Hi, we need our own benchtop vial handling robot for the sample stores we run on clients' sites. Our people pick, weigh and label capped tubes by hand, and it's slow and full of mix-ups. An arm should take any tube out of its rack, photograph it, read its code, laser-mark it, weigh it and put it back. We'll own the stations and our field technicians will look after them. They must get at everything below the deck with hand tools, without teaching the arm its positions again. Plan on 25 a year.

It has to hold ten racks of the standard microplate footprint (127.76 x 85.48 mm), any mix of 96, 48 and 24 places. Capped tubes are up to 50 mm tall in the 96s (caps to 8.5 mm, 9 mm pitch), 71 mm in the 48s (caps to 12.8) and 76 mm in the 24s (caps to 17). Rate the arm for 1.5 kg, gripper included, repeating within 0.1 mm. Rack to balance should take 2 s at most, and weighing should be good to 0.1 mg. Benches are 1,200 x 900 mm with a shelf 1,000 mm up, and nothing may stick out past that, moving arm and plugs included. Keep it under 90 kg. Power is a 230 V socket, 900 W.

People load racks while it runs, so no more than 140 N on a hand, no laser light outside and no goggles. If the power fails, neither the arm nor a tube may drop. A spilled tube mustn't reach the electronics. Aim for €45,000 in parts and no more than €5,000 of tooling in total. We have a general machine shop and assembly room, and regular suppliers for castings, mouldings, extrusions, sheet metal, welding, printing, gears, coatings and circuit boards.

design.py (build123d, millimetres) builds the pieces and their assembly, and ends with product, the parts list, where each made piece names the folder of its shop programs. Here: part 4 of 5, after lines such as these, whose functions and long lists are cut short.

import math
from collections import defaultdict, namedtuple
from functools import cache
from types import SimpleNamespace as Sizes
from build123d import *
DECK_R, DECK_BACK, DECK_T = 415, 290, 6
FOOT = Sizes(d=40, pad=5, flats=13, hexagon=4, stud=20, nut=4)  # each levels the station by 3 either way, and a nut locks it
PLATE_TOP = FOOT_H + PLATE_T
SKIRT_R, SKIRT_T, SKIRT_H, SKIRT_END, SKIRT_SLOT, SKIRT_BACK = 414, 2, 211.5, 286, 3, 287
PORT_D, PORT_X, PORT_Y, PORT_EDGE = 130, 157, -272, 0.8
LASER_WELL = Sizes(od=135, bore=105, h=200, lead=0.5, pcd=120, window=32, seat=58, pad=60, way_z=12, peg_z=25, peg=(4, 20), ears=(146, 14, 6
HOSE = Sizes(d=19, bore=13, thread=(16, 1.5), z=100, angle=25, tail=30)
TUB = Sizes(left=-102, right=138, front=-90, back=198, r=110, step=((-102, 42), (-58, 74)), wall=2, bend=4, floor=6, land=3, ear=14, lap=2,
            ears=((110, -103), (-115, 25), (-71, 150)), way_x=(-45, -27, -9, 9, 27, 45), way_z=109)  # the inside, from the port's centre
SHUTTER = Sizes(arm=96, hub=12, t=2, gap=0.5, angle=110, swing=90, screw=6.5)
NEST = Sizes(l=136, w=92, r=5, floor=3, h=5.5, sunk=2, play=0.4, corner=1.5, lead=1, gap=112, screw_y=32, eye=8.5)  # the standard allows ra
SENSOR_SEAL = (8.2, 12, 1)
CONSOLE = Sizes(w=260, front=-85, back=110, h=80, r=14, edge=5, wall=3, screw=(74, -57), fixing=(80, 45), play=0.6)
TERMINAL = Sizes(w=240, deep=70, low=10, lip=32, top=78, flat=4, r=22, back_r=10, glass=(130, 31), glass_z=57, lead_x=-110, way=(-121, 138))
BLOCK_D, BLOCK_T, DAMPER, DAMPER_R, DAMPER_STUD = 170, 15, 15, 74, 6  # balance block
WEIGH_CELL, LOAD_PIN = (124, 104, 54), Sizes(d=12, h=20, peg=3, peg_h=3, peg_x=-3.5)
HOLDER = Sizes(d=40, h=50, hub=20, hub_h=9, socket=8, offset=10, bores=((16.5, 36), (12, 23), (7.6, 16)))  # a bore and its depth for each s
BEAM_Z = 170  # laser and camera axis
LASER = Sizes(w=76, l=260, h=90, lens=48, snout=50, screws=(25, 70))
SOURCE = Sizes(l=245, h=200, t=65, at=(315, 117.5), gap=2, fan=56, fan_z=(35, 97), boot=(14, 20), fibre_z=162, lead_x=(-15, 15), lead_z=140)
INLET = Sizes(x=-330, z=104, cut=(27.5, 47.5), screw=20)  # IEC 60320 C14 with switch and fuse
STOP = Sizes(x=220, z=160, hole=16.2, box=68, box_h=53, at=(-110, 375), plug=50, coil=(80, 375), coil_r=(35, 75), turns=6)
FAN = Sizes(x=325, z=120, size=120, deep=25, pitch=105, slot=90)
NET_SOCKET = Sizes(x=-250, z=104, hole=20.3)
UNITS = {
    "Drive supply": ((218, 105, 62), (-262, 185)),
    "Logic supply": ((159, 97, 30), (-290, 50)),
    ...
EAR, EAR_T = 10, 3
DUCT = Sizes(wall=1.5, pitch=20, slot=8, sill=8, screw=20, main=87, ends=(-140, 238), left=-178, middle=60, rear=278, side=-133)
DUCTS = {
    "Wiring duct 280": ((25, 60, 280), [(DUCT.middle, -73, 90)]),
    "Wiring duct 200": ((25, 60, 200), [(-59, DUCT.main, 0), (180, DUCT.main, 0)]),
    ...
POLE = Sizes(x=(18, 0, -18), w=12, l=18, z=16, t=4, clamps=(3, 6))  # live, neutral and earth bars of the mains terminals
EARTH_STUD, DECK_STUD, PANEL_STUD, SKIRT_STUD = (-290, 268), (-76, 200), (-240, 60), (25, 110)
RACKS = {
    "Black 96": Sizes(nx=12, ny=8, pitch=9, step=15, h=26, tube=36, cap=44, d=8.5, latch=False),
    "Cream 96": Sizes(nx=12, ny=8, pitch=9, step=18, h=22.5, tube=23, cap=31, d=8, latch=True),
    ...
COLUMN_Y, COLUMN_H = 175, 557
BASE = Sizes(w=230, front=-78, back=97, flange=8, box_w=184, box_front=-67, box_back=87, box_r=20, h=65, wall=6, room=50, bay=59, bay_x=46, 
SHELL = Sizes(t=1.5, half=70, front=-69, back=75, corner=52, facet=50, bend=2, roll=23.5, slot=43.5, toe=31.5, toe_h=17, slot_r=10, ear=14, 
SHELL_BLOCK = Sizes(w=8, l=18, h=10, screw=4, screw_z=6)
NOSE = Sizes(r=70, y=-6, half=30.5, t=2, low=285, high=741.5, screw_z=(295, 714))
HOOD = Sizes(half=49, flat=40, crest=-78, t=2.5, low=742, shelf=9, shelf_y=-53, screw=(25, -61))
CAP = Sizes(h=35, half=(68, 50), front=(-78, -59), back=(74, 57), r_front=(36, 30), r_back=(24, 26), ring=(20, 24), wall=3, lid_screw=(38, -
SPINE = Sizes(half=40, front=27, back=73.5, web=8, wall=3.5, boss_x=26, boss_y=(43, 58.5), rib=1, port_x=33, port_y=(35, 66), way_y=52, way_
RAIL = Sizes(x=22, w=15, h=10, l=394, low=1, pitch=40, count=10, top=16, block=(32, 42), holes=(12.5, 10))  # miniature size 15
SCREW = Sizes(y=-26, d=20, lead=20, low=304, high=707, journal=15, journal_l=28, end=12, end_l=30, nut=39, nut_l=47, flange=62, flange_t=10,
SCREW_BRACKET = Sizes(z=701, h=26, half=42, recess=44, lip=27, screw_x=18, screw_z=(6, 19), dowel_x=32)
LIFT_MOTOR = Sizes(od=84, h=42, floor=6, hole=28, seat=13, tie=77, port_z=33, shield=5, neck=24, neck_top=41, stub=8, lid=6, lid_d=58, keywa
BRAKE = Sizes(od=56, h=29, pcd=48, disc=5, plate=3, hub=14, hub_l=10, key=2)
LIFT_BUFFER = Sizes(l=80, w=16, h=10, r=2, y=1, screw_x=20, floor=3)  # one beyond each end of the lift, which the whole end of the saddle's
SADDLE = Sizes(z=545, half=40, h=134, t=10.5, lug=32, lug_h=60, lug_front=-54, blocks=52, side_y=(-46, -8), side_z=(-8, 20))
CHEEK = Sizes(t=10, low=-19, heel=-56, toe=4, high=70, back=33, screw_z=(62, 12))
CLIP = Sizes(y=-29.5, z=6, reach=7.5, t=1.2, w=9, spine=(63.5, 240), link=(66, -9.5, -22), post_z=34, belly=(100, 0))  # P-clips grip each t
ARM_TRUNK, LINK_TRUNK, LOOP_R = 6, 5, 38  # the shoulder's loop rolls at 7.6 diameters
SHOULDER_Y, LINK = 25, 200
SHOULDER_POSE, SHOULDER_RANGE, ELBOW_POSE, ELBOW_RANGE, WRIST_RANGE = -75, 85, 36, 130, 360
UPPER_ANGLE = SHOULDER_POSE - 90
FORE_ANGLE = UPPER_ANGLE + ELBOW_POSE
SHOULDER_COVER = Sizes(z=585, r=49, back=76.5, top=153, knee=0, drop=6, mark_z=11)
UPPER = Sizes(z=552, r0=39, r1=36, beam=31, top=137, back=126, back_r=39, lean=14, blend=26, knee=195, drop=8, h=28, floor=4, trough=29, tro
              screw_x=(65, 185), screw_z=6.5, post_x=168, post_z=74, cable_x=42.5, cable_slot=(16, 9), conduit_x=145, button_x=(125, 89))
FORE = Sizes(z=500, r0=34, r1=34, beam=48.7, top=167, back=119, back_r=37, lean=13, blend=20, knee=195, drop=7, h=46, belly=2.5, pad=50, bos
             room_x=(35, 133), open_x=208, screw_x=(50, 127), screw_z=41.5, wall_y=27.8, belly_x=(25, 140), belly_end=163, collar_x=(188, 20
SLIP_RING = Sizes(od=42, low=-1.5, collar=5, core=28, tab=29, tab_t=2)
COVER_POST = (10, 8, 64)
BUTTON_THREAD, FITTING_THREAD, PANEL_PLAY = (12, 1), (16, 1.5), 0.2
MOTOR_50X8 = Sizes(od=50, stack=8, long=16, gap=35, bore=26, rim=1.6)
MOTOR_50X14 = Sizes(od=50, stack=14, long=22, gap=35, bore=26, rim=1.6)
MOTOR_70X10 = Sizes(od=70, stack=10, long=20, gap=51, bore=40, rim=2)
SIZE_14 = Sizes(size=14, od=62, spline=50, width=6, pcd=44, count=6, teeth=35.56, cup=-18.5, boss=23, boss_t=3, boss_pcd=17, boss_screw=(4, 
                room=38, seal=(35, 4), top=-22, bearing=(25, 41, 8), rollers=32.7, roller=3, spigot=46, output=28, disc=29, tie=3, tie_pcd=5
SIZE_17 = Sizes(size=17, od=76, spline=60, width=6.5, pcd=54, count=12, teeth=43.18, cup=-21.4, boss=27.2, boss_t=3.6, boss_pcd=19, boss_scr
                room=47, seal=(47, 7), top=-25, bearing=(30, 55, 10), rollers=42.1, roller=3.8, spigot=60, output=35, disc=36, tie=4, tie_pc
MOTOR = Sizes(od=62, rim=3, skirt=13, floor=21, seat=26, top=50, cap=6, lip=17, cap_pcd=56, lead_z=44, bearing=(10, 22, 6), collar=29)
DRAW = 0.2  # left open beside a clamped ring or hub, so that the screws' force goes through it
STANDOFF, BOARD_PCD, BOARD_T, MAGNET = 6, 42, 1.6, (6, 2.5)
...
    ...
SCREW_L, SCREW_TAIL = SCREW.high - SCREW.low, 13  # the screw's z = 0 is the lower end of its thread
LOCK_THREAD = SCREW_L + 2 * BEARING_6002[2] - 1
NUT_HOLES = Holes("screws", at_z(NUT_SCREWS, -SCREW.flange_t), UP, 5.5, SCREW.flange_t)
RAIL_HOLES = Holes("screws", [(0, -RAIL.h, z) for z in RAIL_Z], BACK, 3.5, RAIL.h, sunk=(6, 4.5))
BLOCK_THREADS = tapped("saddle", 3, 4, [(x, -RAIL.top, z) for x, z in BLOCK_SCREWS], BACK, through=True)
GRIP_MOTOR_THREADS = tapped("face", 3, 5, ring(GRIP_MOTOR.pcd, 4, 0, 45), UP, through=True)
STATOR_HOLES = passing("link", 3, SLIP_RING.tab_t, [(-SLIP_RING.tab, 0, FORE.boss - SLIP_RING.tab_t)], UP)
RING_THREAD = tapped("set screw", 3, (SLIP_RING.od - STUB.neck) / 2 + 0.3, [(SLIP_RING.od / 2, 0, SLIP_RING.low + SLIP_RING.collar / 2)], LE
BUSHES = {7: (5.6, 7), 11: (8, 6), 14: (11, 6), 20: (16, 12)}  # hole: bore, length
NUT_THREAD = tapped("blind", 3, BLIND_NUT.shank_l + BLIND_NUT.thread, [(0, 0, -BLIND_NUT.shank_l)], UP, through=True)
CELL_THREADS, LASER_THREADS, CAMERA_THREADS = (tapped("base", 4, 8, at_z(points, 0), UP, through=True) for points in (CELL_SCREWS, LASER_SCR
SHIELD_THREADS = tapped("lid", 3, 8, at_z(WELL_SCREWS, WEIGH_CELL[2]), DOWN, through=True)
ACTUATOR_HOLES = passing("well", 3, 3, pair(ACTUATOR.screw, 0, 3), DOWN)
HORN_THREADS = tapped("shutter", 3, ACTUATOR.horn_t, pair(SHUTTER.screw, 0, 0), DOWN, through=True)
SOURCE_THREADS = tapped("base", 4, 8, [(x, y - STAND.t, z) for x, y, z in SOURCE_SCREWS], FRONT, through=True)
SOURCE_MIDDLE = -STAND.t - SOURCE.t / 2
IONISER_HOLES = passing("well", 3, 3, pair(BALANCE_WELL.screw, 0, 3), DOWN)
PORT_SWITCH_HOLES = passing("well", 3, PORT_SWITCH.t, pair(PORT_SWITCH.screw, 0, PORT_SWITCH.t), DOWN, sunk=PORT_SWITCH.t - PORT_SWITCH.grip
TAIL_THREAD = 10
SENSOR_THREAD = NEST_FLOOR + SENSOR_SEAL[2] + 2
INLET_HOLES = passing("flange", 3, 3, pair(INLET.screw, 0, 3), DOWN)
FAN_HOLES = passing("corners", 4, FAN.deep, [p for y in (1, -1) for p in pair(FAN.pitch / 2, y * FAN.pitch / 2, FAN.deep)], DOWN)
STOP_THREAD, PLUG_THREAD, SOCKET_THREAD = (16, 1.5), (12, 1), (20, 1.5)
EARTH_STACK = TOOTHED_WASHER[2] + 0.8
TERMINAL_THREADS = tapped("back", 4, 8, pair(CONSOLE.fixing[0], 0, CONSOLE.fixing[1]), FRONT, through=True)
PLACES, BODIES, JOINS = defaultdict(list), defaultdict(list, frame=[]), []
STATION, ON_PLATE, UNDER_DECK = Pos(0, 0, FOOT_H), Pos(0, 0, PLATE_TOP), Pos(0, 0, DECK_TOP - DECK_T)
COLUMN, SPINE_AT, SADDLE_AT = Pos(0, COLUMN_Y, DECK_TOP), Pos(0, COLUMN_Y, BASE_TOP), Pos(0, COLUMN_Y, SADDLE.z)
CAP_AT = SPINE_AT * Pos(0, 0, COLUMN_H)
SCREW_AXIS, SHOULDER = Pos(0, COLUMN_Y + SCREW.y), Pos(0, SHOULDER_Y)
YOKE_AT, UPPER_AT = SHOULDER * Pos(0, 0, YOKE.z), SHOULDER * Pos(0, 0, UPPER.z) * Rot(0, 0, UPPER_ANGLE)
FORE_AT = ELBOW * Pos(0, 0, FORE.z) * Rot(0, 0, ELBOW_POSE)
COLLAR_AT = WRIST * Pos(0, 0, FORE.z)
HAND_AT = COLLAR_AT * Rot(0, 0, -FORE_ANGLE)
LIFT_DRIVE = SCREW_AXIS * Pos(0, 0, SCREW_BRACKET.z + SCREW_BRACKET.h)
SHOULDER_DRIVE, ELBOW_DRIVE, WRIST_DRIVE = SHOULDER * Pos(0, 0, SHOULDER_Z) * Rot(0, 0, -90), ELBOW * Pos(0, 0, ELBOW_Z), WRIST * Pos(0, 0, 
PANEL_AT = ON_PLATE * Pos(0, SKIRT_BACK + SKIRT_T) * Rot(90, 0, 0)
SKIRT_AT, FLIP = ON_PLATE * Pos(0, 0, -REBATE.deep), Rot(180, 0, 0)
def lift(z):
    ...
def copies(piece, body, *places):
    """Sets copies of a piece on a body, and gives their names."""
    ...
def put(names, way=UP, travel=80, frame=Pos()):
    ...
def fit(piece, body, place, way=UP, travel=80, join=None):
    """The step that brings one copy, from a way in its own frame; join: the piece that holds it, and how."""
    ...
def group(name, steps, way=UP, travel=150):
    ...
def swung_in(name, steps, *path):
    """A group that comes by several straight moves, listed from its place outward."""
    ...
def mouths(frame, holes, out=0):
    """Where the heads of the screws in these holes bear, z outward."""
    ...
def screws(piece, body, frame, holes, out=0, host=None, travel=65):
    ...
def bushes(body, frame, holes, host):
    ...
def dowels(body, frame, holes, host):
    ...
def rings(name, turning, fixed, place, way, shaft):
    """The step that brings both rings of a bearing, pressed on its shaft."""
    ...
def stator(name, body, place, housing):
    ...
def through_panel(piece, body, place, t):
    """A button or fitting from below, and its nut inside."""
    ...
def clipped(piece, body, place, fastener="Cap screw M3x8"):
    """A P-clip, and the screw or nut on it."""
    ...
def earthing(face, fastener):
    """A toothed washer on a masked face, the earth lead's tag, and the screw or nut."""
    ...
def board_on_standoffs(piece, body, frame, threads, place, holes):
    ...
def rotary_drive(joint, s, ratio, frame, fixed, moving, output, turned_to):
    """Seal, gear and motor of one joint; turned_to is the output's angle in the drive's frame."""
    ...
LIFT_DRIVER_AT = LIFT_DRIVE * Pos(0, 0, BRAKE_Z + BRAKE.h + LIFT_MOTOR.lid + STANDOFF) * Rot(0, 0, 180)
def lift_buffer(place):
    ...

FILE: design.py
def lift_drive():
    rotor, m, bracket = "lift rotor", LIFT_MOTOR, SCREW_AXIS * lift(SCREW_BRACKET.z)
    nut, brake, lid = SCREW_AXIS * lift(SADDLE.z - SADDLE.lug_h / 2), LIFT_DRIVE * lift(BRAKE_Z), LIFT_DRIVE * lift(BRAKE_Z + BRAKE.h)
    return [
        *group("screw bracket", [fit("Screw bracket", "frame", bracket), *lift_buffer(bracket * Pos(0, LIFT_BUFFER.y - SCREW.y) * FLIP)], FRONT),
        screws("Cap screw M5x20", "frame", SPINE_AT, SPINE_HOLES["bracket"]._replace(way=FRONT), SPINE.web),
        put(copies("Ball screw", rotor, SCREW_AXIS * lift(SCREW.low)) + copies("Ball nut", "carriage", nut), DOWN, 500),
        screws("Cap screw M5x20", "carriage", nut, NUT_HOLES),
        *[rings("Bearing 7002", rotor, "frame", SCREW_AXIS * lift(SCREW.high + z), UP, "Ball screw-1") for z in (0, BEARING_6002[2])],
        fit("Lock nut", rotor, SCREW_AXIS * lift(SCREW.high + 2 * BEARING_6002[2])), fit("Key 4x4x10", rotor, LIFT_DRIVE * lift(LIFT_KEY.z), RIGHT, 20, ("Ball screw", "press")),
        rings("Bearing 6002", rotor, "frame", SCREW_AXIS * lift(SCREW.low - BEARING_6002[2]), DOWN, "Ball screw-1"),
        fit("Circlip", rotor, SCREW_AXIS * lift(SCREW.low - BEARING_6002[2] - 1), LEFT, 30, ("Ball screw", "snap")),
        *group("lift stator", [fit("Lift motor housing", "frame", LIFT_DRIVE), stator("Motor 70x10", "frame", LIFT_DRIVE * lift(m.seat), "Lift motor housing")]),
        *group("lift rotor", [fit("Lift rotor hub", rotor, LIFT_DRIVE), fit("Motor 70x10 rotor", rotor, LIFT_DRIVE * lift(m.seat), join=("Lift rotor hub", "glue")),
                              fit("Key 2x2x8", rotor, LIFT_DRIVE * lift(BRAKE_KEY.z), RIGHT, 20, ("Lift rotor hub", "press")),
                              fit("Encoder magnet", rotor, LIFT_DRIVE * lift(LIFT_HUB_TOP - MAGNET[1]), join=("Lift rotor hub", "glue"))]),
        screws("Set screw M4x6", rotor, LIFT_DRIVE, LIFT_HUB_HOLES["set screw"], SCREW.end / 2 - 1 + 6 - m.neck / 2),
        bushes("frame", LIFT_DRIVE, LIFT_HOUSING_HOLES["leads and key"], "Lift motor housing"),
        fit("Brake shield", "frame", LIFT_DRIVE * lift(m.h)), screws("Cap screw M3x55", "frame", LIFT_DRIVE * lift(m.h), SHIELD_HOLES["ties"]),
        put(copies("Brake disc", rotor, brake) + copies("Brake armature", "frame", brake) + copies("Brake body", "frame", brake)),
        fit("Brake lid", "frame", lid), screws("Cap screw M3x40", "frame", lid, BRAKE_LID_HOLES["brake"]),
        *board_on_standoffs("Driver board", "frame", lid, BRAKE_LID_HOLES["standoffs"], LIFT_DRIVER_AT, DRIVER_HOLES["standoffs"])]


CONTROLLER_AT = COLUMN * Pos(0, CONTROLLER.y, BASE.room - STANDOFF) * FLIP
NOSE_AT, HOOD_AT = Pos(0, COLUMN_Y + NOSE.y, NOSE.low), Pos(0, COLUMN_Y, HOOD.low)
LIGHT_BOARD_AT = CAP_AT * Pos(0, CAP.board_y, LIGHT_BOARD.z)
SPINE_CLIP = SPINE_AT * Location(Plane((SPINE.half, *CLIP.spine), FRONT, RIGHT))
CHEEK_CLIP = SADDLE_AT * Location(Plane((SADDLE.lug + CHEEK.t, CLIP.y, CLIP.z), BACK, RIGHT))
SHOULDER_CLIP = SHOULDER_DRIVE * Location(Plane((0, -MOTOR.od / 2, COVER_SCREW_Z), UP, FRONT))
POSTS_AT = [UPPER_AT * Pos(x, y, UPPER.pad) * Rot(0, 0, -math.copysign(math.degrees(math.asin((UPPER.r0 - UPPER.r1) / LINK)), y)) for x, y, _ in POST_SEATS]
POST_CLIP = POSTS_AT[0] * Location(Plane((-COVER_POST[0] / 2, 0, CLIP.post_z), FRONT, LEFT))


def cheek(side, x, way):
    place = SADDLE_AT * Pos(x, 0) * Rot(0, 90, 0) * Rot(0, 0, 90)
    return [*group(side + " cheek", [fit("Cheek", "carriage", place), dowels("carriage", place, CHEEK_HOLES["yoke's dowel"], "Cheek")], way, 80),
            screws("Cap screw M5x20", "carriage", SADDLE_AT, SADDLE_HOLES[side + " cheek"], CHEEK.t)]


def column():
    rails = [SPINE_AT * Pos(x, SPINE.front) for x in (RAIL.x, -RAIL.x)]
    blocks = [SPINE_AT * Pos(p) for p in pair(SHELL_BLOCK_X, SHELL.foot_y + SHELL_BLOCK.screw)]
    right_foot = SHELL_HOLES["foot"]
    left_foot = right_foot._replace(points=[(-x, y, z) for x, y, z in right_foot.points], way=RIGHT)
    return [
        fit("Spine", "frame", SPINE_AT), bushes("frame", SPINE_AT, SPINE_HOLES["trunks"], "Spine"), dowels("frame", SPINE_AT, SPINE_HOLES["base's dowels"], "Spine"),
        put(copies("Rail", "frame", *rails), FRONT), *[screws("Cap screw M3x12", "frame", rail, RAIL_HOLES) for rail in rails],
        put(copies("Rail block", "carriage", *[SADDLE_AT * Pos(x, SPINE.front, z) for x, z in BLOCK_AT]), UP, 250), dowels("frame", SPINE_AT, SPINE_HOLES["bracket's dowels"], "Spine"),
        *group("saddle", [fit("Saddle", "carriage", SADDLE_AT), *[dowels("carriage", SADDLE_AT, SADDLE_HOLES[side + " dowels"], "Saddle") for side in ("right", "left")]], FRONT),
        screws("Cap screw M3x14", "carriage", SADDLE_AT, SADDLE_HOLES["blocks"]),
        *cheek("right", SADDLE.lug, RIGHT), *cheek("left", -SADDLE.lug - CHEEK.t, LEFT),
        *clipped("Cable clip", "carriage", CHEEK_CLIP), *clipped("Cable clip", "frame", SPINE_CLIP),
        *lift_drive(),
        *group("arm base", [fit("Arm base", "frame", COLUMN), *lift_buffer(SPINE_AT * Pos(0, LIFT_BUFFER.y)),
                            bushes("frame", COLUMN, BASE_HOLES["cable way"], "Arm base"),
                            put(copies("Shell block", "frame", *blocks)), *[screws("Cap screw M3x16", "frame", block, SHELL_BLOCK_HOLES["base"]) for block in blocks]], DOWN),
        screws("Cap screw M6x20", "frame", COLUMN, BASE_HOLES["spine"]),
        *board_on_standoffs("Controller board", "frame", COLUMN, BASE_HOLES["board"], CONTROLLER_AT, CONTROLLER_HOLES["standoffs"]),
        fit("Nose strip", "frame", NOSE_AT, FRONT), screws("Button screw M3x8", "frame", NOSE_AT, NOSE_HOLES["ends"]),
        fit("Right shell", "frame", SPINE_AT, RIGHT), fit("Left shell", "frame", SPINE_AT, LEFT),
        screws("Button screw M3x6", "frame", SPINE_AT, SPINE_HOLES["shells"], SHELL.t), *[screws("Button screw M3x8", "frame", SPINE_AT, holes) for holes in (right_foot, left_foot)],
        *group("hood", [fit("Hood", "frame", HOOD_AT), screws("Insert", "frame", HOOD_AT, HOOD_HOLES["cap"], host="Hood")], FRONT)]


def column_cap():
    return [
        *group("cap", [fit("Cap", "frame", CAP_AT), *[screws("Insert", "frame", CAP_AT, CAP_HOLES[k], host="Cap") for k in ("board", "lid")]]),
        screws("Washer M6", "frame", CAP_AT, CAP_HOLES["spine"]), screws("Cap screw M6x16", "frame", CAP_AT, CAP_HOLES["spine"], WASHERS[6][2]), screws("Cap screw M3x8", "frame", CAP_AT, CAP_HOLES["hood"]),
        fit("Light board", "frame", LIGHT_BOARD_AT), screws("Cap screw M3x6", "frame", LIGHT_BOARD_AT, LIGHT_BOARD_HOLES["bosses"]),
        fit("Light ring", "frame", CAP_AT), fit("Cap lid", "frame", CAP_AT), screws("Button screw M3x10", "frame", CAP_AT, LID_HOLES["cap"])]


def carriage():
    return [
        *group("yoke", [fit("Yoke", "carriage", YOKE_AT), dowels("carriage", YOKE_AT, YOKE_HOLES["drive's dowel"], "Yoke")], FRONT),
        screws("Cap screw M5x30", "carriage", YOKE_AT, YOKE_HOLES["cheeks"]), screws("Buffer", "carriage", YOKE_AT, YOKE_HOLES["buffers"]),
        *rotary_drive("shoulder", SIZE_17, 50, SHOULDER_DRIVE, "carriage", "upper arm", "Shoulder output shaft", UPPER_ANGLE + 90),
        screws("Cap screw M4x50", "carriage", YOKE_AT, YOKE_HOLES["ties"]), *clipped("Link clip", "carriage", SHOULDER_CLIP)]


def upper_arm():
    body = "upper arm"
    return [
        *group(body, [fit("Upper link", body, UPPER_AT), dowels(body, UPPER_AT, UPPER_HOLES["drive's dowel"], "Upper link"),
                      screws("Cap screw M5x8", body, UPPER_AT, UPPER_HOLES["elbow stop"]), fit("Stop sleeve", body, *mouths(UPPER_AT, UPPER_HOLES["elbow stop"]), join=("Cap screw M5x8", "press")),
                      put(copies("Cover post", body, *POSTS_AT)), screws("Cap screw M3x20", body, UPPER_AT, UPPER_HOLES["posts"]),
                      *rotary_drive("elbow", SIZE_14, 50, ELBOW_DRIVE, body, "forearm", "Elbow output shaft", ELBOW_POSE), screws("Cap screw M3x45", body, UPPER_AT, UPPER_HOLES["ties"]),
                      *[step for piece, x in zip(("Conduit fitting", "Teach button", "Release button"), (UPPER.conduit_x, *UPPER.button_x)) for step in through_panel(piece, body, UPPER_AT * Pos(x, 0), UPPER.floor)],
                      *clipped("Link clip", body, UPPER_AT * LINK_CLIP, "Cap screw M3x6"), *clipped("Link clip", body, POST_CLIP),
                      fit("Upper arm cover", body, UPPER_AT, UP, 160), *[screws("Button screw M3x8", body, UPPER_AT, holes) for holes in UPPER_COVER_HOLES.values()]], DOWN, 60),
        screws("Cap screw M4x25", body, UPPER_AT, UPPER_HOLES["output"])]


GRIP_DRIVER_AT = FORE_AT * Pos(FORE.board_x, 0, FORE.ceiling - STANDOFF) * Rot(0, 180, 0)  # its plugs hang toward the belly plate


def forearm():
    body, standoffs = "forearm", FORE_HOLES["standoffs"]
    return [
        *group(body, [fit("Forearm link", body, FORE_AT), dowels(body, FORE_AT, FORE_HOLES["drive's dowel"], "Forearm link"), bushes(body, FORE_AT, FORE_HOLES["cable way"], "Forearm link"),
                      *rotary_drive("wrist", SIZE_14, 30, WRIST_DRIVE, body, "hand", "Wrist shaft", -FORE_ANGLE), screws("Cap screw M3x45", body, FORE_AT, FORE_HOLES["ties"]),
                      put(copies("Slip ring stator", body, COLLAR_AT) + copies("Slip ring rotor", "hand", COLLAR_AT), DOWN), screws("Cap screw M3x8", body, COLLAR_AT, STATOR_HOLES),
                      screws("Set screw M3x10", "hand", COLLAR_AT, RING_THREAD, STUB.neck / 2 + 10 - SLIP_RING.od / 2),
                      fit("Key 5x5x14", "hand", HAND_AT * lift(WRIST_KEY.z), RIGHT, 20, ("Wrist shaft", "press")),
                      *board_on_standoffs("Driver board", body, FORE_AT, standoffs._replace(points=at_z(standoffs.points, FORE.ceiling), way=UP), GRIP_DRIVER_AT, DRIVER_HOLES["standoffs"]),
                      fit("Forearm cover", body, FORE_AT, UP, 190), *[screws("Button screw M3x8", body, FORE_AT, holes) for holes in FORE_COVER_HOLES.values()]], DOWN, 200),
        screws("Cap screw M4x16", body, FORE_AT, FORE_HOLES["output"]),
        *group("belly plate", [fit("Belly plate", body, FORE_AT), *through_panel("Conduit fitting", body, FORE_AT * Pos(FORE.conduit_x, 0), FORE.belly),
                               screws("Button screw M3x8", body, FORE_AT, BELLY_HOLES["clip"]), *clipped("Link clip", body, FORE_AT * BELLY_CLIP, "Nut M3")], DOWN, 80),
        screws("Button screw M3x10", body, FORE_AT, BELLY_HOLES["link"]), fit("Collar", body, COLLAR_AT, DOWN),
        *group("shroud", [fit("Shroud", body, COLLAR_AT), fit("Port tag", body, COLLAR_AT * TAG_AT, LEFT, 20, ("Shroud", "glue"))], DOWN, 80),
        screws("Cap screw M3x16", body, COLLAR_AT, SHROUD_HOLES["link"], travel=120)]


def lids():
    """They go on once the links are joined and the trunks are plugged."""
    cover = SHOULDER * lift(SHOULDER_COVER.z)
    return [
        *group("shoulder cover", [fit("Shoulder cover", "carriage", cover), screws("Insert", "carriage", cover, SHOULDER_COVER_HOLES["yoke"], host="Shoulder cover")], UP, 200),
        screws("Cap screw M3x16", "carriage", YOKE_AT, YOKE_HOLES["cover"]),
        fit("Elbow lid", "upper arm", UPPER_AT, UP, 40, ("Upper arm cover", "snap")), fit("Wrist lid", "forearm", FORE_AT, UP, 40, ("Forearm cover", "snap"))]


GEAR_PLATE_AT = HAND_AT * lift(GEAR_PLATE_Z)
PIVOTS = [GEAR_PLATE_AT * Rot(0, 0, 90 * k) * Pos(GEAR_CENTRES, 0) for k in range(4)]


def finger(body, pivot):
    crank = pivot * lift(-PIVOT_L) * Rot(0, 0, CRANK_ANGLE)
    return [*group(body, [fit("Crank", body, crank), fit("Finger", body, crank * Pos(CRANK.l, 0), DOWN),
                          fit("Finger gear", body, pivot * lift(CRANK.t - PIVOT_L) * Rot(0, 0, GEAR_PHASE)), screws("Countersunk screw M3x10", body, crank, CRANK_HOLES["gear"])], DOWN),
            fit("Shoulder screw", "hand", pivot * FLIP)]


def on_washers(frame, holes):
    return [screws("Washer M4", "hand", frame, holes), screws("Button screw M4x16", "hand", frame, holes, WASHERS[4][2])]


def gripper():
    motor, sun, washer = GEAR_PLATE_AT * lift(GEAR_PLATE_T), GEAR_PLATE_AT * lift(GEAR_PLATE_T - GRIP_MOTOR.shaft_l), WASHERS[6][2]
    pillars = [HAND_AT * Pos(p) for p in ring(2 * PILLAR_R, 4, STUB.end - PILLAR_H, 45)]
    return [
        *group("gripper hub", [fit("Gripper hub", "hand", HAND_AT), put(copies("Pillar", "hand", *pillars), DOWN), *on_washers(HAND_AT, HUB_HOLES["pillars"])], DOWN, 100),
        fit("Washer M6", "hand", HAND_AT * lift(STUB.end - washer), DOWN, 100), screws("Cap screw M6x12", "hand", HAND_AT * lift(-WRIST_DROP), WRIST_OUTPUT.holes["gripper"], washer + DRAW, travel=120),
        *group("gripper gear", [fit("Gear plate", "hand", GEAR_PLATE_AT), put(copies("Grip motor", "hand", motor) + copies("Grip motor shaft", "sun", motor)),
                                screws("Countersunk screw M3x10", "hand", GEAR_PLATE_AT, GEAR_PLATE_HOLES["motor"]),
                                fit("Sun gear", "sun", sun, DOWN, join=("Grip motor shaft", "glue")), screws("Set screw M3x4", "sun", sun, SUN_HOLES["set screw"], GRIP_MOTOR.shaft / 2 - FLAT_DEEP + 4 - GEAR.hub / 2),
                                *[step for k, pivot in enumerate(PIVOTS) for step in finger(f"finger {k + 1}", pivot)]], DOWN, 100),
        *on_washers(GEAR_PLATE_AT, GEAR_PLATE_HOLES["pillars"]),
        fit("Drum", "hand", HAND_AT, DOWN), screws("Cap screw M3x20", "hand", HAND_AT, DRUM_HOLES["gear plate"])]


TUB_AT = ON_PLATE * Pos(*PORTS[1])
TUB_FLOOR_AT = TUB_AT * lift(TUB.floor)
BALANCE_AT = TUB_FLOOR_AT * lift(DAMPER)
SOURCE_AT = ON_PLATE * SOURCE_PLACE
STANDS, BRACKET_AT = [ON_PLATE * Pos(PORT_X, LASER_Y) * Rot(0, 0, a) for a in (0, 180)], ON_PLATE * Pos(CAMERA_X, PORT_Y)
POLES = [ON_PLATE * Pos(UNITS["Mains terminals"][1]) * Pos(x, 0, POLE.z) for x in POLE.x]
LASER_WELL_AT, BALANCE_WELL_AT = ON_PLATE * Pos(*PORTS[0]), BALANCE_AT * lift(BLOCK_T + WEIGH_CELL[2])
SHUTTER_AT = BALANCE_WELL_AT * Pos(*polar(SHUTTER.arm, SHUTTER.angle), SHUTTER_Z) * Rot(0, 0, SHUTTER.angle - 180 + SHUTTER.swing)
ACTUATOR_AT, HOLDER_AT = BALANCE_WELL_AT * Location(ACTUATOR_FACE), BALANCE_WELL_AT * lift(LOAD_PIN.h - HOLDER.socket)
PORT_SWITCH_AT, HOSE_AT = LASER_WELL_AT * Location(SWITCH_FACE), LASER_WELL_AT * Location(HOSE_FACE)
PLATE_EARTH, DECK_EARTH = ON_PLATE * Pos(*EARTH_STUD), UNDER_DECK * Pos(*DECK_STUD) * Rot(0, 180, 0)
PANEL_EARTH, SKIRT_EARTH = PANEL_AT * Pos(*PANEL_STUD, SKIRT_T), SKIRT_AT * Pos(SKIRT_T - SKIRT_R, *SKIRT_STUD) * Rot(0, 90, 0)

def balance():
    ionisers = [BALANCE_WELL_AT * Location(face) for face in IONISER_FACES]
    shield = [fit("Balance well", "frame", BALANCE_WELL_AT), *[screws("Insert", "frame", BALANCE_WELL_AT, holes, host="Balance well") for holes in WELL_INSERTS],
              *[step for place in ionisers for step in (fit("Ioniser", "frame", place), screws("Cap screw M3x8", "frame", place, IONISER_HOLES))],
              put(copies("Shutter actuator", "frame", ACTUATOR_AT) + copies("Actuator horn", "shutter", SHUTTER_AT), UP, 80, ACTUATOR_AT), screws("Cap screw M3x8", "frame", ACTUATOR_AT, ACTUATOR_HOLES)]
    tub = [fit("Tub floor", "frame", TUB_AT), fit("Tub front", "frame", TUB_FLOOR_AT, join=("Tub floor", "weld")), fit("Tub back", "frame", TUB_FLOOR_AT, join=("Tub floor", "weld")),
           screws("Grommet", "frame", TUB_FLOOR_AT, TUB_BACK_HOLES["grommets"], host="Tub back", travel=20),
           put(copies("Damper", "frame", *[TUB_AT * Pos(p) for p in TUB_FLOOR_HOLES["dampers"].points]), UP, TUB_H),
           *group("balance", [fit("Balance block", "frame", BALANCE_AT), fit("Weigh cell", "frame", BALANCE_AT * lift(BLOCK_T)), screws("Cap screw M4x20", "frame", BALANCE_AT, BLOCK_HOLES["cell"])], UP, TUB_H),
           screws("Cap screw M4x20", "frame", BALANCE_AT, BLOCK_HOLES["dampers"], travel=TUB_H),
           *group("balance well", shield), screws("Cap screw M3x10", "frame", BALANCE_WELL_AT, BALANCE_WELL_HOLES["cell"], travel=130),
           fit("Shutter", "shutter", SHUTTER_AT), screws("Button screw M3x6", "shutter", SHUTTER_AT, SHUTTER_HOLES["horn"]), fit("Tub gasket", "frame", TUB_AT * lift(TUB_H), join=("Tub front", "glue"))]
    JOINS.append(["Tub back-1", "Tub front-1", "weld"])  # TIG, tight all round, from outside
    return [*group("balance tub", tub, UP, TUB_H), screws("Cap screw M4x14", "frame", TUB_AT, TUB_FLOOR_HOLES["plate"])]


def marker():
    cup, top = LASER_WELL_AT * lift(LASER_WELL.peg_z + LASER_WELL.peg[0] / 2), LASER_WELL_AT * lift(LASER_WELL.h) * SWITCH_TURN
    JOINS.extend(["Catch cup-1", f"Dowel 4x20-{k + 1}", "rests"] for k in range(len(PEG_HOLES)))
    well = [fit("Laser well", "frame", LASER_WELL_AT), *[screws("Dowel 4x20", "frame", LASER_WELL_AT, holes, -LASER_WELL.peg[1], "Laser well", 30) for holes in PEG_HOLES],
            bushes("frame", LASER_WELL_AT, LASER_WELL_HOLES["reader's leads"], "Laser well"), fit("Hose tail", "frame", HOSE_AT),
            *[fit("Window seal", "frame", LASER_WELL_AT * Location(face), join=("Laser well", "glue")) for face in WINDOW_FACES],
            fit("Port switch", "frame", PORT_SWITCH_AT), screws("Cap screw M3x12", "frame", PORT_SWITCH_AT, PORT_SWITCH_HOLES)]
    return [
        *group("laser well", well), screws("Cap screw M4x14", "frame", LASER_WELL_AT, LASER_WELL_HOLES["ears"]),
        *group("catch cup", [fit("Catch cup", "frame", cup), fit("Cup glass", "frame", cup * lift(GLASS_SEAT), join=("Catch cup", "glue"))], UP, LASER_WELL.h),
        *swung_in("laser", [fit("Laser head", "frame", STANDS[0] * lift(STAND_H)), put(copies("Laser stand", "frame", *STANDS), DOWN),
                            *[screws("Cap screw M4x10", "frame", at, STAND_HOLES["laser"]) for at in STANDS]], (0, 10, 0), (0, 0, 220)),
        *[screws("Cap screw M4x10", "frame", at, STAND_HOLES["feet"]) for at in STANDS],
        *group("laser source", [fit("Source bracket", "frame", SOURCE_AT), fit("Laser source", "frame", SOURCE_AT, FRONT), screws("Cap screw M4x10", "frame", SOURCE_AT, SOURCE_BRACKET_HOLES["source"])], UP, 220),
        screws("Cap screw M4x10", "frame", SOURCE_AT, SOURCE_BRACKET_HOLES["feet"]),
        *swung_in("camera", [fit("Camera bracket", "frame", BRACKET_AT), fit("Line camera", "frame", BRACKET_AT * lift(BRACKET_H) * Rot(0, 0, 90)),
                             screws("Cap screw M4x10", "frame", BRACKET_AT, BRACKET_HOLES["camera"])], (-10, 0, 0), (0, 0, 220)),
        screws("Cap screw M4x10", "frame", BRACKET_AT, BRACKET_HOLES["feet"]),
        fit("Light lip", "frame", top), fit("Laser collar", "frame", top), screws("Countersunk screw M4x12", "frame", top, LASER_COLLAR_HOLES["well"]),
        fit("Collar gasket", "frame", top * lift(LASER_COLLAR_H), join=("Laser collar", "glue"))]


def enclosure():
    """All under the deck is wired and aligned from the open sides, before the skirt slides on."""
    sensors = [UNDER_DECK * Pos(p) * FLIP for p in NESTS]
    corners = [ON_PLATE * Pos(p) * Rot(0, 0, 90 * k) for k, p in enumerate(CORNER_POSTS)]
    feet = [step for k, at in enumerate(mouths(STATION, PLATE_HOLES["feet"])) for step in group(f"foot {k + 1}", [fit("Foot", "frame", at), fit("Nut M8", "frame", at, DOWN, 30)], DOWN, 30)]
    ducts = [step for name, places in DUCTS_AT.items() for at in places for step in (fit(name, "frame", ON_PLATE * at), screws("Button screw M4x8", "frame", ON_PLATE * at, duct_holes(name)._replace(way=DOWN), DUCT.wall))]
    return [
        fit("Bottom plate", "frame", STATION), *feet, *ducts,
        put([name for unit, (_, at) in UNITS.items() for name in copies(unit, "frame", ON_PLATE * Pos(at))] + copies("Terminal bar", "frame", *POLES)),
        screws("Cap screw M4x10", "frame", ON_PLATE, PLATE_HOLES["units"]._replace(way=DOWN), EAR_T), *earthing(PLATE_EARTH, "Cap screw M4x8"), *balance(), *marker(),
        put(copies("Post", "frame", *[ON_PLATE * Pos(p) for p in ROUND_POSTS + PEDESTAL]) + copies("Corner post", "frame", *corners), UP, 220),
        screws("Countersunk screw M6x25", "frame", STATION, PLATE_HOLES["posts"]),
        *group("deck", [fit("Deck", "frame", UNDER_DECK), screws("Blind nut", "frame", UNDER_DECK, DECK_HOLES["nests' blind nuts"], host="Deck"), dowels("frame", UNDER_DECK, DECK_HOLES["arm base"], "Deck"),
                        fit("Grommet", "frame", UNDER_DECK * Pos(*TERMINAL.way, DECK_T), join=("Deck", "press")),
                        put(copies("Sensor seal", "frame", *sensors), DOWN), put(copies("Rack sensor", "frame", *[place * lift(SENSOR_SEAL[2]) for place in sensors]), DOWN), *earthing(DECK_EARTH, "Cap screw M4x6")]),
        screws("Countersunk screw M6x20", "frame", UNDER_DECK, DECK_HOLES["posts"])]


CONSOLE_FRONT = COLUMN * Pos(0, CONSOLE.front)
RACK_LOAD = ["Black 96", "Tall 96", "Cream 96", "Low 48", "Low 48", "Tall 24", "Black 96", "White 96", "Low 48", "Tall 48"]  # nest by nest


def fittings():
    inside, stop = PANEL_AT * lift(SKIRT_T), Pos(STOP.at)
    nests = [UNDER_DECK * Pos(x, y, NEST_FLOOR) for x, y in NESTS]
    inlet, fan = inside * Pos(INLET.x, INLET.z), inside * Pos(FAN.x, FAN.z)
    rear = [fit("Rear panel", "frame", PANEL_AT), fit("Mains inlet", "frame", inlet), screws("Button screw M3x10", "frame", PANEL_AT, PANEL_HOLES["inlet"]), screws("Nut M3", "frame", inlet, INLET_HOLES),
            fit("Fan", "frame", fan), screws("Button screw M4x35", "frame", PANEL_AT, PANEL_HOLES["fan"]), screws("Nut M4", "frame", fan, FAN_HOLES),
            screws("Button screw M4x10", "frame", PANEL_AT, PANEL_HOLES["earth"]), *earthing(PANEL_EARTH, "Nut M4")]
    for piece, nut, part in (("Stop socket", "Panel nut M16", STOP), ("Network socket", "Network socket nut", NET_SOCKET)):
        rear += [fit(piece, "frame", PANEL_AT * Pos(part.x, part.z) * FLIP), fit(nut, "frame", inside * Pos(part.x, part.z))]
    racks = [put([name for part in ("rack", "tubes", "caps", "latches")[:3 + RACKS[kind].latch] for name in copies(f"{kind} {part}", "frame", nest * lift(NEST.floor))], UP, 20) for kind, nest in zip(RACK_LOAD, nests)]
    JOINS.extend([step["put"][0], f"Rack nest-{k + 1}", "rests"] for k, step in enumerate(racks))
    return [
        *swung_in("console", [fit("Console", "frame", COLUMN), put([name for part in ("case", "tray", "sole", "display") for name in copies("Terminal " + part, "frame", CONSOLE_FRONT)], FRONT),
                              screws("Cap screw M4x10", "frame", COLUMN, CONSOLE_HOLES["terminal"])], (0, 0, 8), (0, -220, 0)),
        screws("Button screw M4x25", "frame", COLUMN, CONSOLE_HOLES["base"]), fit("Console back", "frame", COLUMN, BACK), screws("Cap screw M4x10", "frame", COLUMN, CONSOLE_BACK_HOLES["base"]),
        put(copies("Rack nest", "frame", *nests), UP, 20), *[screws("Countersunk screw M3x10", "frame", nest, NEST_HOLES["deck"]) for nest in nests],
        *group("skirt", [fit("Skirt", "frame", SKIRT_AT), screws("Button screw M4x10", "frame", SKIRT_AT, SKIRT_HOLES["earth"]), *earthing(SKIRT_EARTH, "Nut M4")], FRONT, DECK_R + DECK_BACK + 15),
        *[screws("Button screw M4x8", "frame", SKIRT_AT, SKIRT_HOLES[side + " post"]) for side in ("right", "left")],
        *group("rear panel", rear, BACK), screws("Button screw M4x8", "frame", PANEL_AT, PANEL_HOLES["posts"]),
        fit("Stop plug", "frame", PLACES["Stop socket"][0]), put(copies("Stop box", "frame", stop) + copies("Stop button", "frame", stop * lift(STOP.box_h))),
        fit("Vial holder", "frame", HOLDER_AT, UP, 130, ("Weigh cell", "rests")), *racks]


def assembly_order():
    return [*enclosure(), *group("column", column(), UP, 100), screws("Cap screw M6x25", "frame", COLUMN, BASE_HOLES["pedestal"]),
            *carriage(), *upper_arm(), *forearm(), *lids(), *column_cap(), *gripper(), *fittings()]


# ================================================================ pieces
WHITE, BLACK, BRIGHT = "white paint", "black anodised", "aluminium"
AL, SHEET, STAINLESS, NYLON = "aluminium 6061-T6", "aluminium 5052-H32", "stainless steel 303", "PA12"
MADE = {
    (AL, BLACK): ["Deck", "Bottom plate", "Arm base", "Screw bracket", "Saddle", "Cheek", "Yoke", "Upper link", "Forearm link", "Lift motor housing", "Motor housing 14", "Motor housing 17", "Motor cap",
                  "Laser well", "Catch cup"],
    (AL, BRIGHT): ["Post", "Corner post", "Brake lid", "Gear housing 14", "Gear housing 17", "Cover post", "Gripper hub", "Pillar", "Gear plate", "Shell block", "Vial holder"],
    ("aluminium 6063-T6", BLACK): ["Spine"],
    (SHEET, WHITE): ["Skirt", "Rear panel", "Right shell", "Left shell", "Belly plate"],
    (SHEET, "black paint"): ["Nose strip", "Shutter"],
    (SHEET, BRIGHT): ["Laser stand", "Source bracket", "Camera bracket", "Tub floor", "Tub front", "Tub back"],
    ("acetal (POM)", "black plastic"): ["Rack nest"],
    (NYLON, WHITE): ["Console", "Console back", "Hood", "Shoulder cover", "Upper arm cover", "Forearm cover", "Elbow lid", "Wrist lid"],
    (NYLON, "#1c1c1c plastic"): ["Balance well", "Laser collar", "Collar", "Shroud", "Drum"],
    (NYLON, "#33343a paint"): ["Cap", "Cap lid"],
    ("resin", "#a9b2ff plastic"): ["Light ring"],
    ("mild steel S235", "zinc steel"): ["Balance block"],
    ("steel C45", "blackened steel"): ["Brake shield"],
    ("alloy steel 42CrMo4", "blackened steel"): ["Shoulder output shaft", "Elbow output shaft", "Wrist shaft", "Clamp disc 14", "Clamp disc 17"],
    (STAINLESS, "stainless steel"): ["Rotor shaft 14", "Rotor shaft 17", "Lift rotor hub", "Crank", "Sun gear"],
    ("stainless steel 420", "stainless steel"): ["Finger"],
    ("stainless steel 304", "stainless steel"): ["Washer ring 14", "Washer ring 17"],
    ("brass C360", "brass"): ["Finger gear"],
    ("FR4", "green"): ["Driver board", "Controller board", "Light board"],
    ("silicone", "black rubber"): ["Light lip"],
}
SCREWED = {"Finger": [male(FINGER.stud, PITCH[FINGER.stud], FINGER.run_out, FINGER.stud_l)], "Crank": threads_of(CRANK_HOLES["finger"])}
STANDARDS = {"Cap screw": "ISO4762", "Button screw": "ISO7380", "Countersunk screw": "ISO10642", "Set screw": "ISO4026"}


def unit(name, material, finish, grams, threads=None, **more):
    return {"bought": name, "material": material, "finish": finish, "grams": grams, **({"threads": threads} if threads else {}), **more}


def bought_pieces():
    steel, female = ("bearing steel", "ground steel"), lambda d, pitch, low, high: {**male(d, pitch, low, high), "male": False}
    ball_screw, brake = "ball screw and nut 20 x 20, thread 403 long, ends and keyseat machined to order, 11.1 kN", "spring-applied brake 1 N m, 24 V, bore 8, 56 x 29"
    rail, grip = "profile rail and carriage miniature 15, standard, cut to 394, two carriages, 4.61 kN", "brushless planetary gear motor 28 mm, 48 V, 50 to 1, 1 N m, 60 rpm, with Hall sensors and a spring-applied brake, 24 V"
    terminal, stop = "balance terminal with display, 12 V 3 W", "emergency stop station 68 x 68, 40 mm head, twist release, 2 NC, 24 V 3 A"
    slip_ring, actuator = "through-bore slip ring 20 x 42, ten rings, 48 V 2 A, 300 rpm", "rotary actuator 24 V 3 W, 90 degrees in 0.5 s, 0.15 N m, with end switches"
    pieces = {name: {"bought": f"{STANDARDS[kind]} {size}"} for name in PLACES for kind, _, size in [name.rpartition(" ")] if kind in STANDARDS}
    pieces |= {name: {**entry, "finish": "blackened steel"} for name, entry in pieces.items() if name.startswith("Countersunk")}
    pieces |= {
        "Washer M3": {"bought": "ISO7089 M3"}, "Washer M4": {"bought": "ISO7089 M4"}, "Washer M6": unit("large washer ISO 7093 M6", "steel", "zinc steel", 2.8),
        "Insert": {"bought": "INSERT M3x5"}, "Dowel": {"bought": "ISO2338 3x8"}, **{f"Dowel {size}": {"bought": f"ISO2338 {size}"} for size in ("4x12", "4x20")}, "Encoder magnet": {"bought": "MAGNET 6x2.5"},
        "Standoff": unit("hexagon standoff M3 x 6, male-female, stud 5", "brass", "brass", 1.1, [male(3, 0.5, -5, 0), *threads_of(STANDOFF_THREAD)]),
        "Key 2x2x8": unit("parallel key DIN 6885 A 2 x 2 x 8", "steel", "bright steel", 0.24), "Key 5x5x14": unit("parallel key DIN 6885 A 5 x 5 x 14", "steel", "bright steel", 2.5),
        "Key 4x4x10": unit("parallel key DIN 6885 A 4 x 4 x 10", "steel", "bright steel", 1.1), "Stop sleeve": unit("polyurethane sleeve 8.2 x 12 x 4.5, 90 Shore A", "rubber", "black rubber", 0.3),
        "Slip ring stator": unit(slip_ring, "aluminium", BLACK, 65), "Slip ring rotor": unit(slip_ring, "aluminium", BRIGHT, 55, threads_of(RING_THREAD)),
        "Shutter actuator": unit(actuator, "PA6", "black plastic", 70), "Actuator horn": unit(actuator, "aluminium", BRIGHT, 5, threads_of(HORN_THREADS)),
        "Shoulder screw": unit("shoulder screw ISO 7379 6 x 16, M5", "alloy steel", "blackened steel", 7.5, [male(5, 0.8, -PIVOT_THREAD, 0)]),
        "Foot": unit("levelling foot 40 with a hexagon and an M8 x 20 stud", "stainless steel", "black rubber", 45, [male(8, 1.25, FOOT_END, FOOT_END + FOOT.stud)]), "Nut M8": {"bought": "ISO4035 M8"},
        "Buffer": unit("polyurethane stop buffer 10 x 10 with M4 stud", "rubber", "black rubber", 2.5, [male(4, 0.7, -10, 0)]),
        "Lift buffer": unit("polyurethane buffer block 80 x 16 x 10, 90 Shore A, two counterbored holes with steel washers moulded in", "rubber", "black rubber", 15),
        "Damper": unit("rubber mount 15 x 15, M4 x 6 stud and tapped hole", "rubber", "black rubber", 7, [male(4, 0.7, -DAMPER_STUD, 0), *threads_of(DAMPER_THREAD)]),
        **{f"Bearing {size} {side} ring": {"bought": f"BEARING {size}"} for size in (6900, 6002) for side in ("inner", "outer")},
        **{f"Bearing 7002 {side} ring": unit("angular contact ball bearing 7002, 15 x 32 x 9, paired", *steel, grams) for side, grams in (("inner", 10), ("outer", 21))},
        "Ball screw": unit(ball_screw, *steel, 960, [male(SCREW.d, SCREW.lead, 0, SCREW_L), male(SCREW.journal, 1, LOCK_THREAD, SCREW_L + SCREW.journal_l)]),
        "Ball nut": unit(ball_screw, "bearing steel", "grey steel", 380, [female(SCREW.d, SCREW.lead, -SCREW.flange_t, SCREW.nut_l - SCREW.flange_t)]),
        "Lock nut": unit("bearing lock nut KM2, M15 x 1, self-locking", "steel", "blackened steel", 10, [female(SCREW.journal, 1, 0, 5)]),
        "Circlip": unit("external circlip DIN 471 15", "spring steel", "blackened steel", 0.7, flexible=True),
        "Rail": unit(rail, *steel, 418), "Rail block": unit(rail, *steel, 59, threads_of(BLOCK_THREADS)),
        "Brake body": unit(brake, "mild steel S235", "zinc steel", 254), "Brake armature": unit(brake, "mild steel S235", "grey steel", 51), "Brake disc": unit(brake, "steel hub, aluminium disc with linings", "black linings", 25),
        "Grip motor": unit(grip, "steel", "grey steel", 200, threads_of(GRIP_MOTOR_THREADS)), "Grip motor shaft": unit(grip, "steel", "bright steel", 5),
        "Teach button": unit("panel push button M12 x 1, 24 V 0.1 A", "PA6", "black plastic", 5, [male(*BUTTON_THREAD, -14, 0)]),
        "Release button": unit("domed panel push button M12 x 1, 24 V 1 A", "PA6", "#3a1416 plastic", 5, [male(*BUTTON_THREAD, -14, 0)]),
        "Conduit fitting": unit("divisible swivel fitting M16 x 1.5 for slit ribbed conduit NW7", "PA6", "black plastic", 2, [male(*FITTING_THREAD, -9, 0)]),
        **{f"Cable bush {d}": unit(f"split nylon cable bush for a hole of {d}", "PA6", "black plastic", round(d * d / 250, 1)) for d in BUSHES},
        "Toothed washer": unit("toothed lock washer DIN 6798 A 4.3", "spring steel", "zinc steel", 0.15), "Nut M3": {"bought": "ISO4032 M3"}, "Nut M4": {"bought": "ISO4032 M4"},
        "Panel nut M12": unit("panel nut M12 x 1, 15 across flats", "brass", "nickel", 2, [female(*BUTTON_THREAD, 0, 3)]),
        "Panel nut M16": unit("panel nut M16 x 1.5, 19 across flats", "brass", "nickel", 3, [female(*FITTING_THREAD, 0, 3)]),
        **{name: unit(f"nylon P-clip for a cable of {d}", "PA6", "black plastic", 0.4) for name, d in (("Cable clip", ARM_TRUNK), ("Link clip", LINK_TRUNK))},
        **{name: unit(f"slotted wiring duct {w} x {h} with lid, cut to {l}", "PVC", "grey plastic", round(l * (w + h) / 270)) for name, ((w, h, l), _) in DUCTS.items()},
        "Collar gasket": unit("self-adhesive black EPDM foam strip 6 x 4, 490 long", "foam", "black rubber", 1.8),
        "Tub gasket": unit("self-adhesive black EPDM foam edge seal 6 x 6 for a sheet of 2, 990 long", "foam", "black rubber", 4.7),
        "Grommet": unit("sealing grommet for a hole of 8 and a cable of 4, IP67, EPDM", "rubber", "black rubber", 0.4),
        "Blind nut": unit("self-clinching blind nut M3, closed end", "stainless steel", "stainless steel", 0.9, threads_of(NUT_THREAD)),
        "Sensor seal": unit("nylon sealing washer 8.2 x 12 x 1", "PA6", "white plastic", 0.1),
        "Window seal": unit("self-adhesive black silicone foam ring 32 x 48 x 3", "foam", "black rubber", 0.8),
        "Cup glass": unit("laser protection window 50 x 2, OD 6 at 1064 nm", "glass", "clear", 10),
        "Hose tail": unit("hose tail M16 x 1.5 for a bore of 13", "brass", "nickel", 22, [male(*HOSE.thread, -TAIL_THREAD, 0)]),
        "Port switch": unit("coded RFID safety switch 40 x 25 x 12, two channels, PL e, on within 12 mm and off beyond 20, 24 V 1 W", "PBT", "black plastic", 25),
        "Port tag": unit("coded RFID tag 8 x 2, taught to its safety switch", "PBT", "black plastic", 0.2),
        "Weigh cell": unit("weigh module 220 g x 0.01 mg with load pin and level sensor, 12 V 3 W", "aluminium", "stainless steel", 1600, threads_of(CELL_THREADS, SHIELD_THREADS)),
        "Laser head": unit("fibre laser marking head 20 W with galvanometers, focus shifter, safety shutter and f-theta lens 63", "aluminium", BLACK, 3000, threads_of(LASER_THREADS)),
        "Laser source": unit("pulsed fibre laser source 20 W, 1064 nm, air-cooled, 24 V 5 A, 245 x 200 x 65, with an armoured fibre", "aluminium", "grey paint", 4000, threads_of(SOURCE_THREADS)),
        "Line camera": unit("line scan camera 2048 pixels with lens and line light, 24 V 6 W", "aluminium", BLACK, 260, threads_of(CAMERA_THREADS)),
        "Ioniser": unit("antistatic ioniser 24 V 1 W", "ABS", "grey plastic", 45),
        "Rack sensor": unit("diffuse optical sensor M8 x 1, IP67, 24 V 15 mA", "brass", "nickel", 8, [male(8, 1, -SENSOR_THREAD, 0)]),
        "Mains inlet": unit("filtered IEC 60320 C14 inlet with switch and fuse, 250 V 10 A, rear mounted", "PA6", "black plastic", 70),
        "Fan": unit("fan 120 x 25, 24 V 4 W", "PBT", "black plastic", 160),
        "Stop box": unit(stop, "PC", "yellow plastic", 130), "Stop button": unit(stop, "PA6", "red plastic", 60),
        "Stop socket": unit("M12 panel socket, four poles, front mounted, M16 x 1.5", "brass", "nickel", 18, [male(*STOP_THREAD, -15, 0), female(*PLUG_THREAD, -5, 4)]),
        "Stop plug": unit("M12 cable plug, four poles", "PA6", "black plastic", 20, [male(*PLUG_THREAD, -4, 4)]),
        "Network socket": unit("RJ45 panel coupler M20 x 1.5", "PA6", "black plastic", 14, [male(*SOCKET_THREAD, -22, 0)]),
        "Network socket nut": unit("panel nut M20 x 1.5", "PA6", "black plastic", 2, [female(*SOCKET_THREAD, 0, 5)]),
        "Earth tag": unit("ring terminal M4", "copper", "tin", 0.6),
        "Terminal case": unit(terminal, "ABS", "white plastic", 330, threads_of(TERMINAL_THREADS)), "Terminal tray": unit(terminal, "ABS", "#b4b4b4 plastic", 200),
        "Terminal sole": unit(terminal, "ABS", "black plastic", 50), "Terminal display": unit(terminal, "glass", "#1b2436 plastic", 20)}
    for name, text, finish, grams in (
            ("Drive supply", "enclosed power supply, 100-240 V AC to 48 V 12.5 A, 600 W, 31 A for 5 s", "zinc steel", 1400), ("Logic supply", "enclosed power supply, 100-240 V AC to 24 V 6.5 A, 150 W", "zinc steel", 480),
            ("Computer", "fanless industrial computer 24 V 35 W", BLACK, 1400), ("Network switch", "eight-port network switch 24 V 4 W", "grey paint", 300),
            ("Balance supply", "isolated DC/DC converter, 24 V to 12 V 1.25 A, 15 W", "zinc steel", 80), ("Encoder battery", "lithium primary battery 3.6 V 8.5 Ah in a holder, with fuse and protection diode", "black plastic", 60),
            ("Safety relay", "two-channel safety relay 24 V with two safety contacts 24 V 6 A, a signal contact, and DC contactors 48 V 25 A", "yellow plastic", 480), ("Shunt regulator", "brake chopper 48 V, clamps at 54 V, 50 W mean, 600 W peak", BLACK, 250),
            ("Input module", "fieldbus input and output module, 16 channels, 24 V", "grey plastic", 150),
            ("Laser controller", "laser marking controller 100-240 V AC 180 W, with supplies of 24 V 5 A for a source and 15 V for a scanner, and two two-channel interlock inputs", "grey paint", 2400), ("Fume filter", "fume filter with blower 24 V 20 W", "grey paint", 1300),
            ("Code reader", "2D code reader 24 V 3 W", "black plastic", 130), ("Mains terminals", "shrouded terminal block, three poles, 250 V 16 A", "grey plastic", 25)):
        pieces[name] = unit(text, "ABS" if "plastic" in finish else "aluminium", finish, grams)
    pieces["Terminal bar"] = unit(pieces["Mains terminals"]["bought"], "brass", "brass", 7)
    for m, torque, grams in ((MOTOR_50X8, 0.25, (40, 33, 33)), (MOTOR_50X14, 0.42, (69, 43, 49)), (MOTOR_70X10, 0.75, (92, 76, 72))):
        for part, material, finish, g in zip(("stator", "windings", "rotor"), ("laminated silicon steel", "copper, potted", "steel ring with neodymium magnets"), ("steel", "copper", "nickel"), grams):
            pieces[f"Motor {m.od}x{m.stack} {part}"] = unit(f"frameless torque motor {m.od} x {m.stack}, bore {m.bore}, {torque} N m", material, finish, g)
    for s, ratio, torque, grams in ((SIZE_17, 50, 16, (75, 30, 45)), (SIZE_14, 50, 5.4, (45, 18, 27)), (SIZE_14, 30, 4, (45, 18, 27))):
        for part, finish, g in zip(("circular spline", "flexspline", "wave generator"), ("grey steel", "bright steel", "bright steel"), grams):
            pieces[f"Reducer {s.size}-{ratio} {part}"] = unit(f"strain wave reducer, cup component set {s.size}, {ratio} to 1, {torque} N m", "alloy steel", finish, g, threads_of(generator_thread(s)) if part == "wave generator" else None)
    for s, load, grams in ((SIZE_14, 3.83, (21, 29)), (SIZE_17, 8.36, (48, 70))):
        for side, g in zip(("inner", "outer"), grams):
            pieces[f"Roller bearing {s.bearing[0]} {side} ring"] = unit("crossed roller bearing {} x {} x {}, split outer ring, {} kN".format(*s.bearing, load), *steel, g)
        pieces[f"Seal {s.size}"] = unit(f"rotary shaft seal {s.output} x {s.seal[0]} x {s.seal[1]}, type A, nbr", "rubber", "black rubber", 2 * s.seal[1] - 4)
    orange, cream = "#ff7a10", "#e9e2cf"
    for kind, colours in {"Black 96": ("#151515", "#c99a86", orange), "Cream 96": ("#cdc3b0", cream, cream, "#ffb000"), "Tall 96": (cream, cream, "#eeede6", "#1238c0"), "White 96": ("#dcdce2", cream, "#f2ecdc"),
                          "Low 48": ("#151515", "#55555a", orange), "Tall 48": ("#202020", "#6a6a6a", orange), "Tall 24": ("#202020", "#6a6a6a", "#ff7f40")}.items():
        r = RACKS[kind]
        for part, colour, grams in zip(("rack", "tubes", "caps", "latches"), colours, (2.2 * r.h, 1.6 * r.tube, 3 * (r.cap - r.tube), 6)):
            pieces[f"{kind} {part}"] = unit(f"microplate rack of {r.nx * r.ny} capped tubes, {r.cap} high", "PP", colour + " plastic", round(grams), prop=True)
    return pieces


def spot(frame, x=0, y=0, z=0):
    return [round(v, 2) for v in (frame * Pos(x, y, z)).position]


WORLD, PHASES, CORES = Pos(), ("red", "white", "black"), ("brown", "blue", "green")
LANES, LAYER, OVER_DUCTS = (-7.5, -2.5, 2.5, 7.5), 5, 116  # where leads lie in a wiring duct, and the level at which they come over it
TAIL_TURN, PLUG_Z, OVER_PLUGS = -DRIVER.tail - 13, BOARD_T + 5, 19  # where leads come up behind a driver board, go into its plugs, and pass over them


def cable(d, colour, *legs):
    """A lead by its corners, each bent to three diameters; a leg is a body, a frame, and corners in that frame."""
    corners = [(body, Vector(spot(frame, *p))) for body, frame, *points in legs for p in points]
    runs = [b - a for (_, a), (_, b) in zip(corners, corners[1:])]
    cuts = [0, *[3.1 * d * math.tan(math.radians(a.get_angle(b)) / 2) for a, b in zip(runs, runs[1:])], 0]
    through = []
    for k, run in enumerate(runs):
        way, share = run.normalized(), min(1, run.length / (cuts[k] + cuts[k + 1] + 1e-6))
        for (body, corner), cut in ((corners[k], cuts[k]), (corners[k + 1], -cuts[k + 1])):
            point = corner + way * cut * share
            if not through or math.dist(point, through[-1][1]) > 0.5:
                through.append([body, [round(v, 2) for v in point], [round(v, 3) for v in way]])
    return {"d": d, "finish": colour + " rubber", "through": through}


def terminal(name, y=0, x=0):
    """A terminal of a cased unit: on its ledge, or on its lid."""
    (l, _, h), (cx, cy) = UNITS[name]
    return (cx + l / 2 - 7, cy + y, PLATE_TOP + 0.6 * h) if l > 90 else (cx + x, cy + y, PLATE_TOP + h)


def overhead(start, level, *corners, end=None):
    """Corners of a run at one level under the deck, from one terminal to another."""
    return [start, *at_z([start, *corners, *([end] if end else [])], level), *([end] if end else [])]


def fixed(d, colour, *points):
    return cable(d, colour, ("frame", WORLD, *points))


def nearest_duct(x, y):
    spots = [(min(max(x, DUCT.ends[0]), DUCT.ends[1]), DUCT.main), (DUCT.left, min(max(y, -40), 50)), (DUCT.middle, min(max(y, -200), 50))]
    return min(spots, key=lambda p: math.dist(p, (x, y)))

def ducted(lane, d, colour, head, tail):
    """A lead through the wiring ducts; head and tail are its corners from each end, as far as the level at which it comes over them."""
    room, aside, z = 8 * d, LANES[lane % len(LANES)], PLATE_TOP + 7 + LAYER * (lane // len(LANES))
    a, b = nearest_duct(*head[-1][:2]), nearest_duct(*tail[-1][:2])
    turns = [(x, y) for x, y in ((a[0], DUCT.main), (b[0], DUCT.main)) if a[0] != b[0] and (x, y) not in (a, b)]
    way = [(x + aside, y + aside, z) for x, y in (a, *turns, b) if (x, y) in turns or all(math.dist((x, y), p) > room for p in turns)]
    head, tail = ([*end[:len(end) - (math.dist(end[-1][:2], p[:2]) < room / 2)], (*p[:2], end[-1][2])] for end, p in ((head, way[0]), (tail, way[-1])))
    return fixed(d, colour, *head, *way, *tail[::-1])


def risen(name, y=0, x=0, level=OVER_DUCTS):
    return overhead(terminal(name, y, x), level)


def controller_plug(name):
    """The board hangs over the deck's hatch, and is plugged from below."""
    return spot(CONTROLLER_AT, *CONTROLLER.plugs[name], BOARD_T)


def clamp(pole, side, row):
    """One of the clamps on a bar of the mains terminals."""
    return spot(POLES[pole], side * POLE.clamps[0], row * POLE.clamps[1], POLE.t)


def mains_cables():
    inlet, leads, low = spot(PANEL_AT, INLET.x, INLET.z, SKIRT_T + 27), [], PLATE_TOP + 8
    plate, deck, cover, skirt = (spot(face, 10, 0, EARTH_STACK) for face in (PLATE_EARTH, DECK_EARTH, PANEL_EARTH, SKIRT_EARTH))
    for k, colour in enumerate(CORES):
        feed, z, side, rear = clamp(k, -1, 1), inlet[2] - 8 - 5 * k, DUCT.side + 3 * (1 - k), DUCT.rear + 3 * (k - 1)
        logic, laser = terminal("Logic supply", 28 + 6 * k), terminal("Laser controller", 32 + 6 * k)
        leads += [fixed(2.5, colour, *at_z([inlet, (inlet[0], 245), (feed[0], 245), feed], z), feed),
                  fixed(2.5, colour, *overhead(clamp(k, 1, -1), 96 + 3 * k, end=terminal("Drive supply", 34 - 6 * k))),
                  fixed(2.5, colour, *overhead(clamp(k, 1, 0), 66 + 3 * k, (side, 250)), (side, 250, low), *overhead((side, 140, low), 70 + 3 * k, (side, 116), (logic[0], 116), end=logic)),
                  fixed(2.5, colour, *overhead(clamp(k, 1, 1), 78 + 3 * k, (-105, rear)), (-105, rear, low), *overhead((laser[0], rear, low), 112 + 3 * k, end=laser))]
    earths = [overhead(clamp(2, -1, 0), 70, end=plate), overhead(clamp(2, 0, -1), 215, end=deck),
              [*overhead(clamp(2, -1, -1), cover[2], (cover[0], 262)), cover],
              [*overhead(clamp(2, 0, 0), 104, (-215, 250), (-215, 215), (-375, 100), (-375, skirt[1])), (skirt[0], skirt[1], 104), skirt]]  # it has the slack to be unscrewed when the skirt is drawn forward
    return [*leads, *[fixed(2.5, CORES[2], *corners) for corners in earths]]


def short_cables():
    """The leads under the deck that go straight from one unit to the next."""
    relay, module = "Safety relay", "Input module"
    fan, head = spot(PANEL_AT, FAN.x - FAN.size / 2, FAN.z - 20, SKIRT_T + FAN.deep - 5), (PORT_X + LASER.w / 2, LASER_Y + 60, BEAM_Z - 25)
    power, control = (spot(SOURCE_AT, -SOURCE.l / 2, SOURCE_MIDDLE - x, SOURCE.lead_z) for x in SOURCE.lead_x)
    hose, keep = [spot(HOSE_AT, z=HOSE.tail + out) for out in (0, 38)], controller_plug("battery")
    return [
        fixed(7, "red", *overhead(terminal("Drive supply", -20), 142, end=terminal(relay, -20, -20))),
        fixed(7, "red", terminal(relay, 11, 24), controller_plug("power")),
        fixed(4, "black", *overhead(terminal(relay, 40, 20), 150, end=controller_plug("logic"))),
        fixed(3, "orange", terminal(relay, 3.5, -2), controller_plug("run")),
        fixed(3, "orange", *overhead(terminal(relay, 30, 24), 132, end=terminal(module, 30, -22))),
        *[fixed(1.5, colour, *overhead(terminal("Encoder battery", 0, 20 * side), 135 + 2 * side, (keep[0] + side, 245), end=(keep[0] + side, *keep[1:]))) for colour, side in (("red", -1), ("black", 1))],
        fixed(4, "black", *overhead(terminal("Logic supply", -40), 80, end=terminal("Network switch", 34))),
        *[fixed(2, colour, *overhead(terminal(module, 25, 22), fan[2] + dz, (123, 210), (123, fan[1])), (*fan[:2], fan[2] + dz)) for colour, dz in (("red", 1.5), ("black", -1.5))],
        fixed(8, "black", *overhead(terminal("Laser controller", -8), head[2], (278, 180), (278, head[1])), head),
        *[fixed(5, colour, *overhead(terminal("Laser controller", y), end[2], (x, 200), (x, bend), (end[0], bend)), end) for colour, y, x, bend, end in (("red", 18, 301, -25, power), ("grey", 8, 292, -35, control))],
        fixed(HOSE.d, "grey", *hose, (hose[1][0], UNITS["Fume filter"][1][1] - UNITS["Fume filter"][0][1] / 2, hose[1][2]))]


def curved(d, colour, through):
    """A lead by points, and its way at each."""
    return {"d": d, "finish": colour + " rubber", "through": [["frame", [round(v, 2) for v in point], [round(v, 3) for v in way]] for point, way in through]}


def fibre():
    """The armoured fibre, in two half turns from the source to the head's rear; its spare length is left out."""
    x, y, z = spot(SOURCE_AT, -SOURCE.l / 2 - SOURCE.boot[1], SOURCE_MIDDLE, SOURCE.fibre_z)
    r, rear = (x - PORT_X) / 4, LASER_Y + LASER.l / 2
    return curved(7, "yellow", [((x, y, z), FRONT), ((x - r, y - r, z), LEFT), ((x - 2 * r, y, z), BACK), ((x - 2 * r, rear + 10, BEAM_Z), BACK),
                                ((x - 3 * r, rear + 10 + r, BEAM_Z), LEFT), ((PORT_X, rear + 10, BEAM_Z), FRONT), ((PORT_X, rear, BEAM_Z), FRONT)])
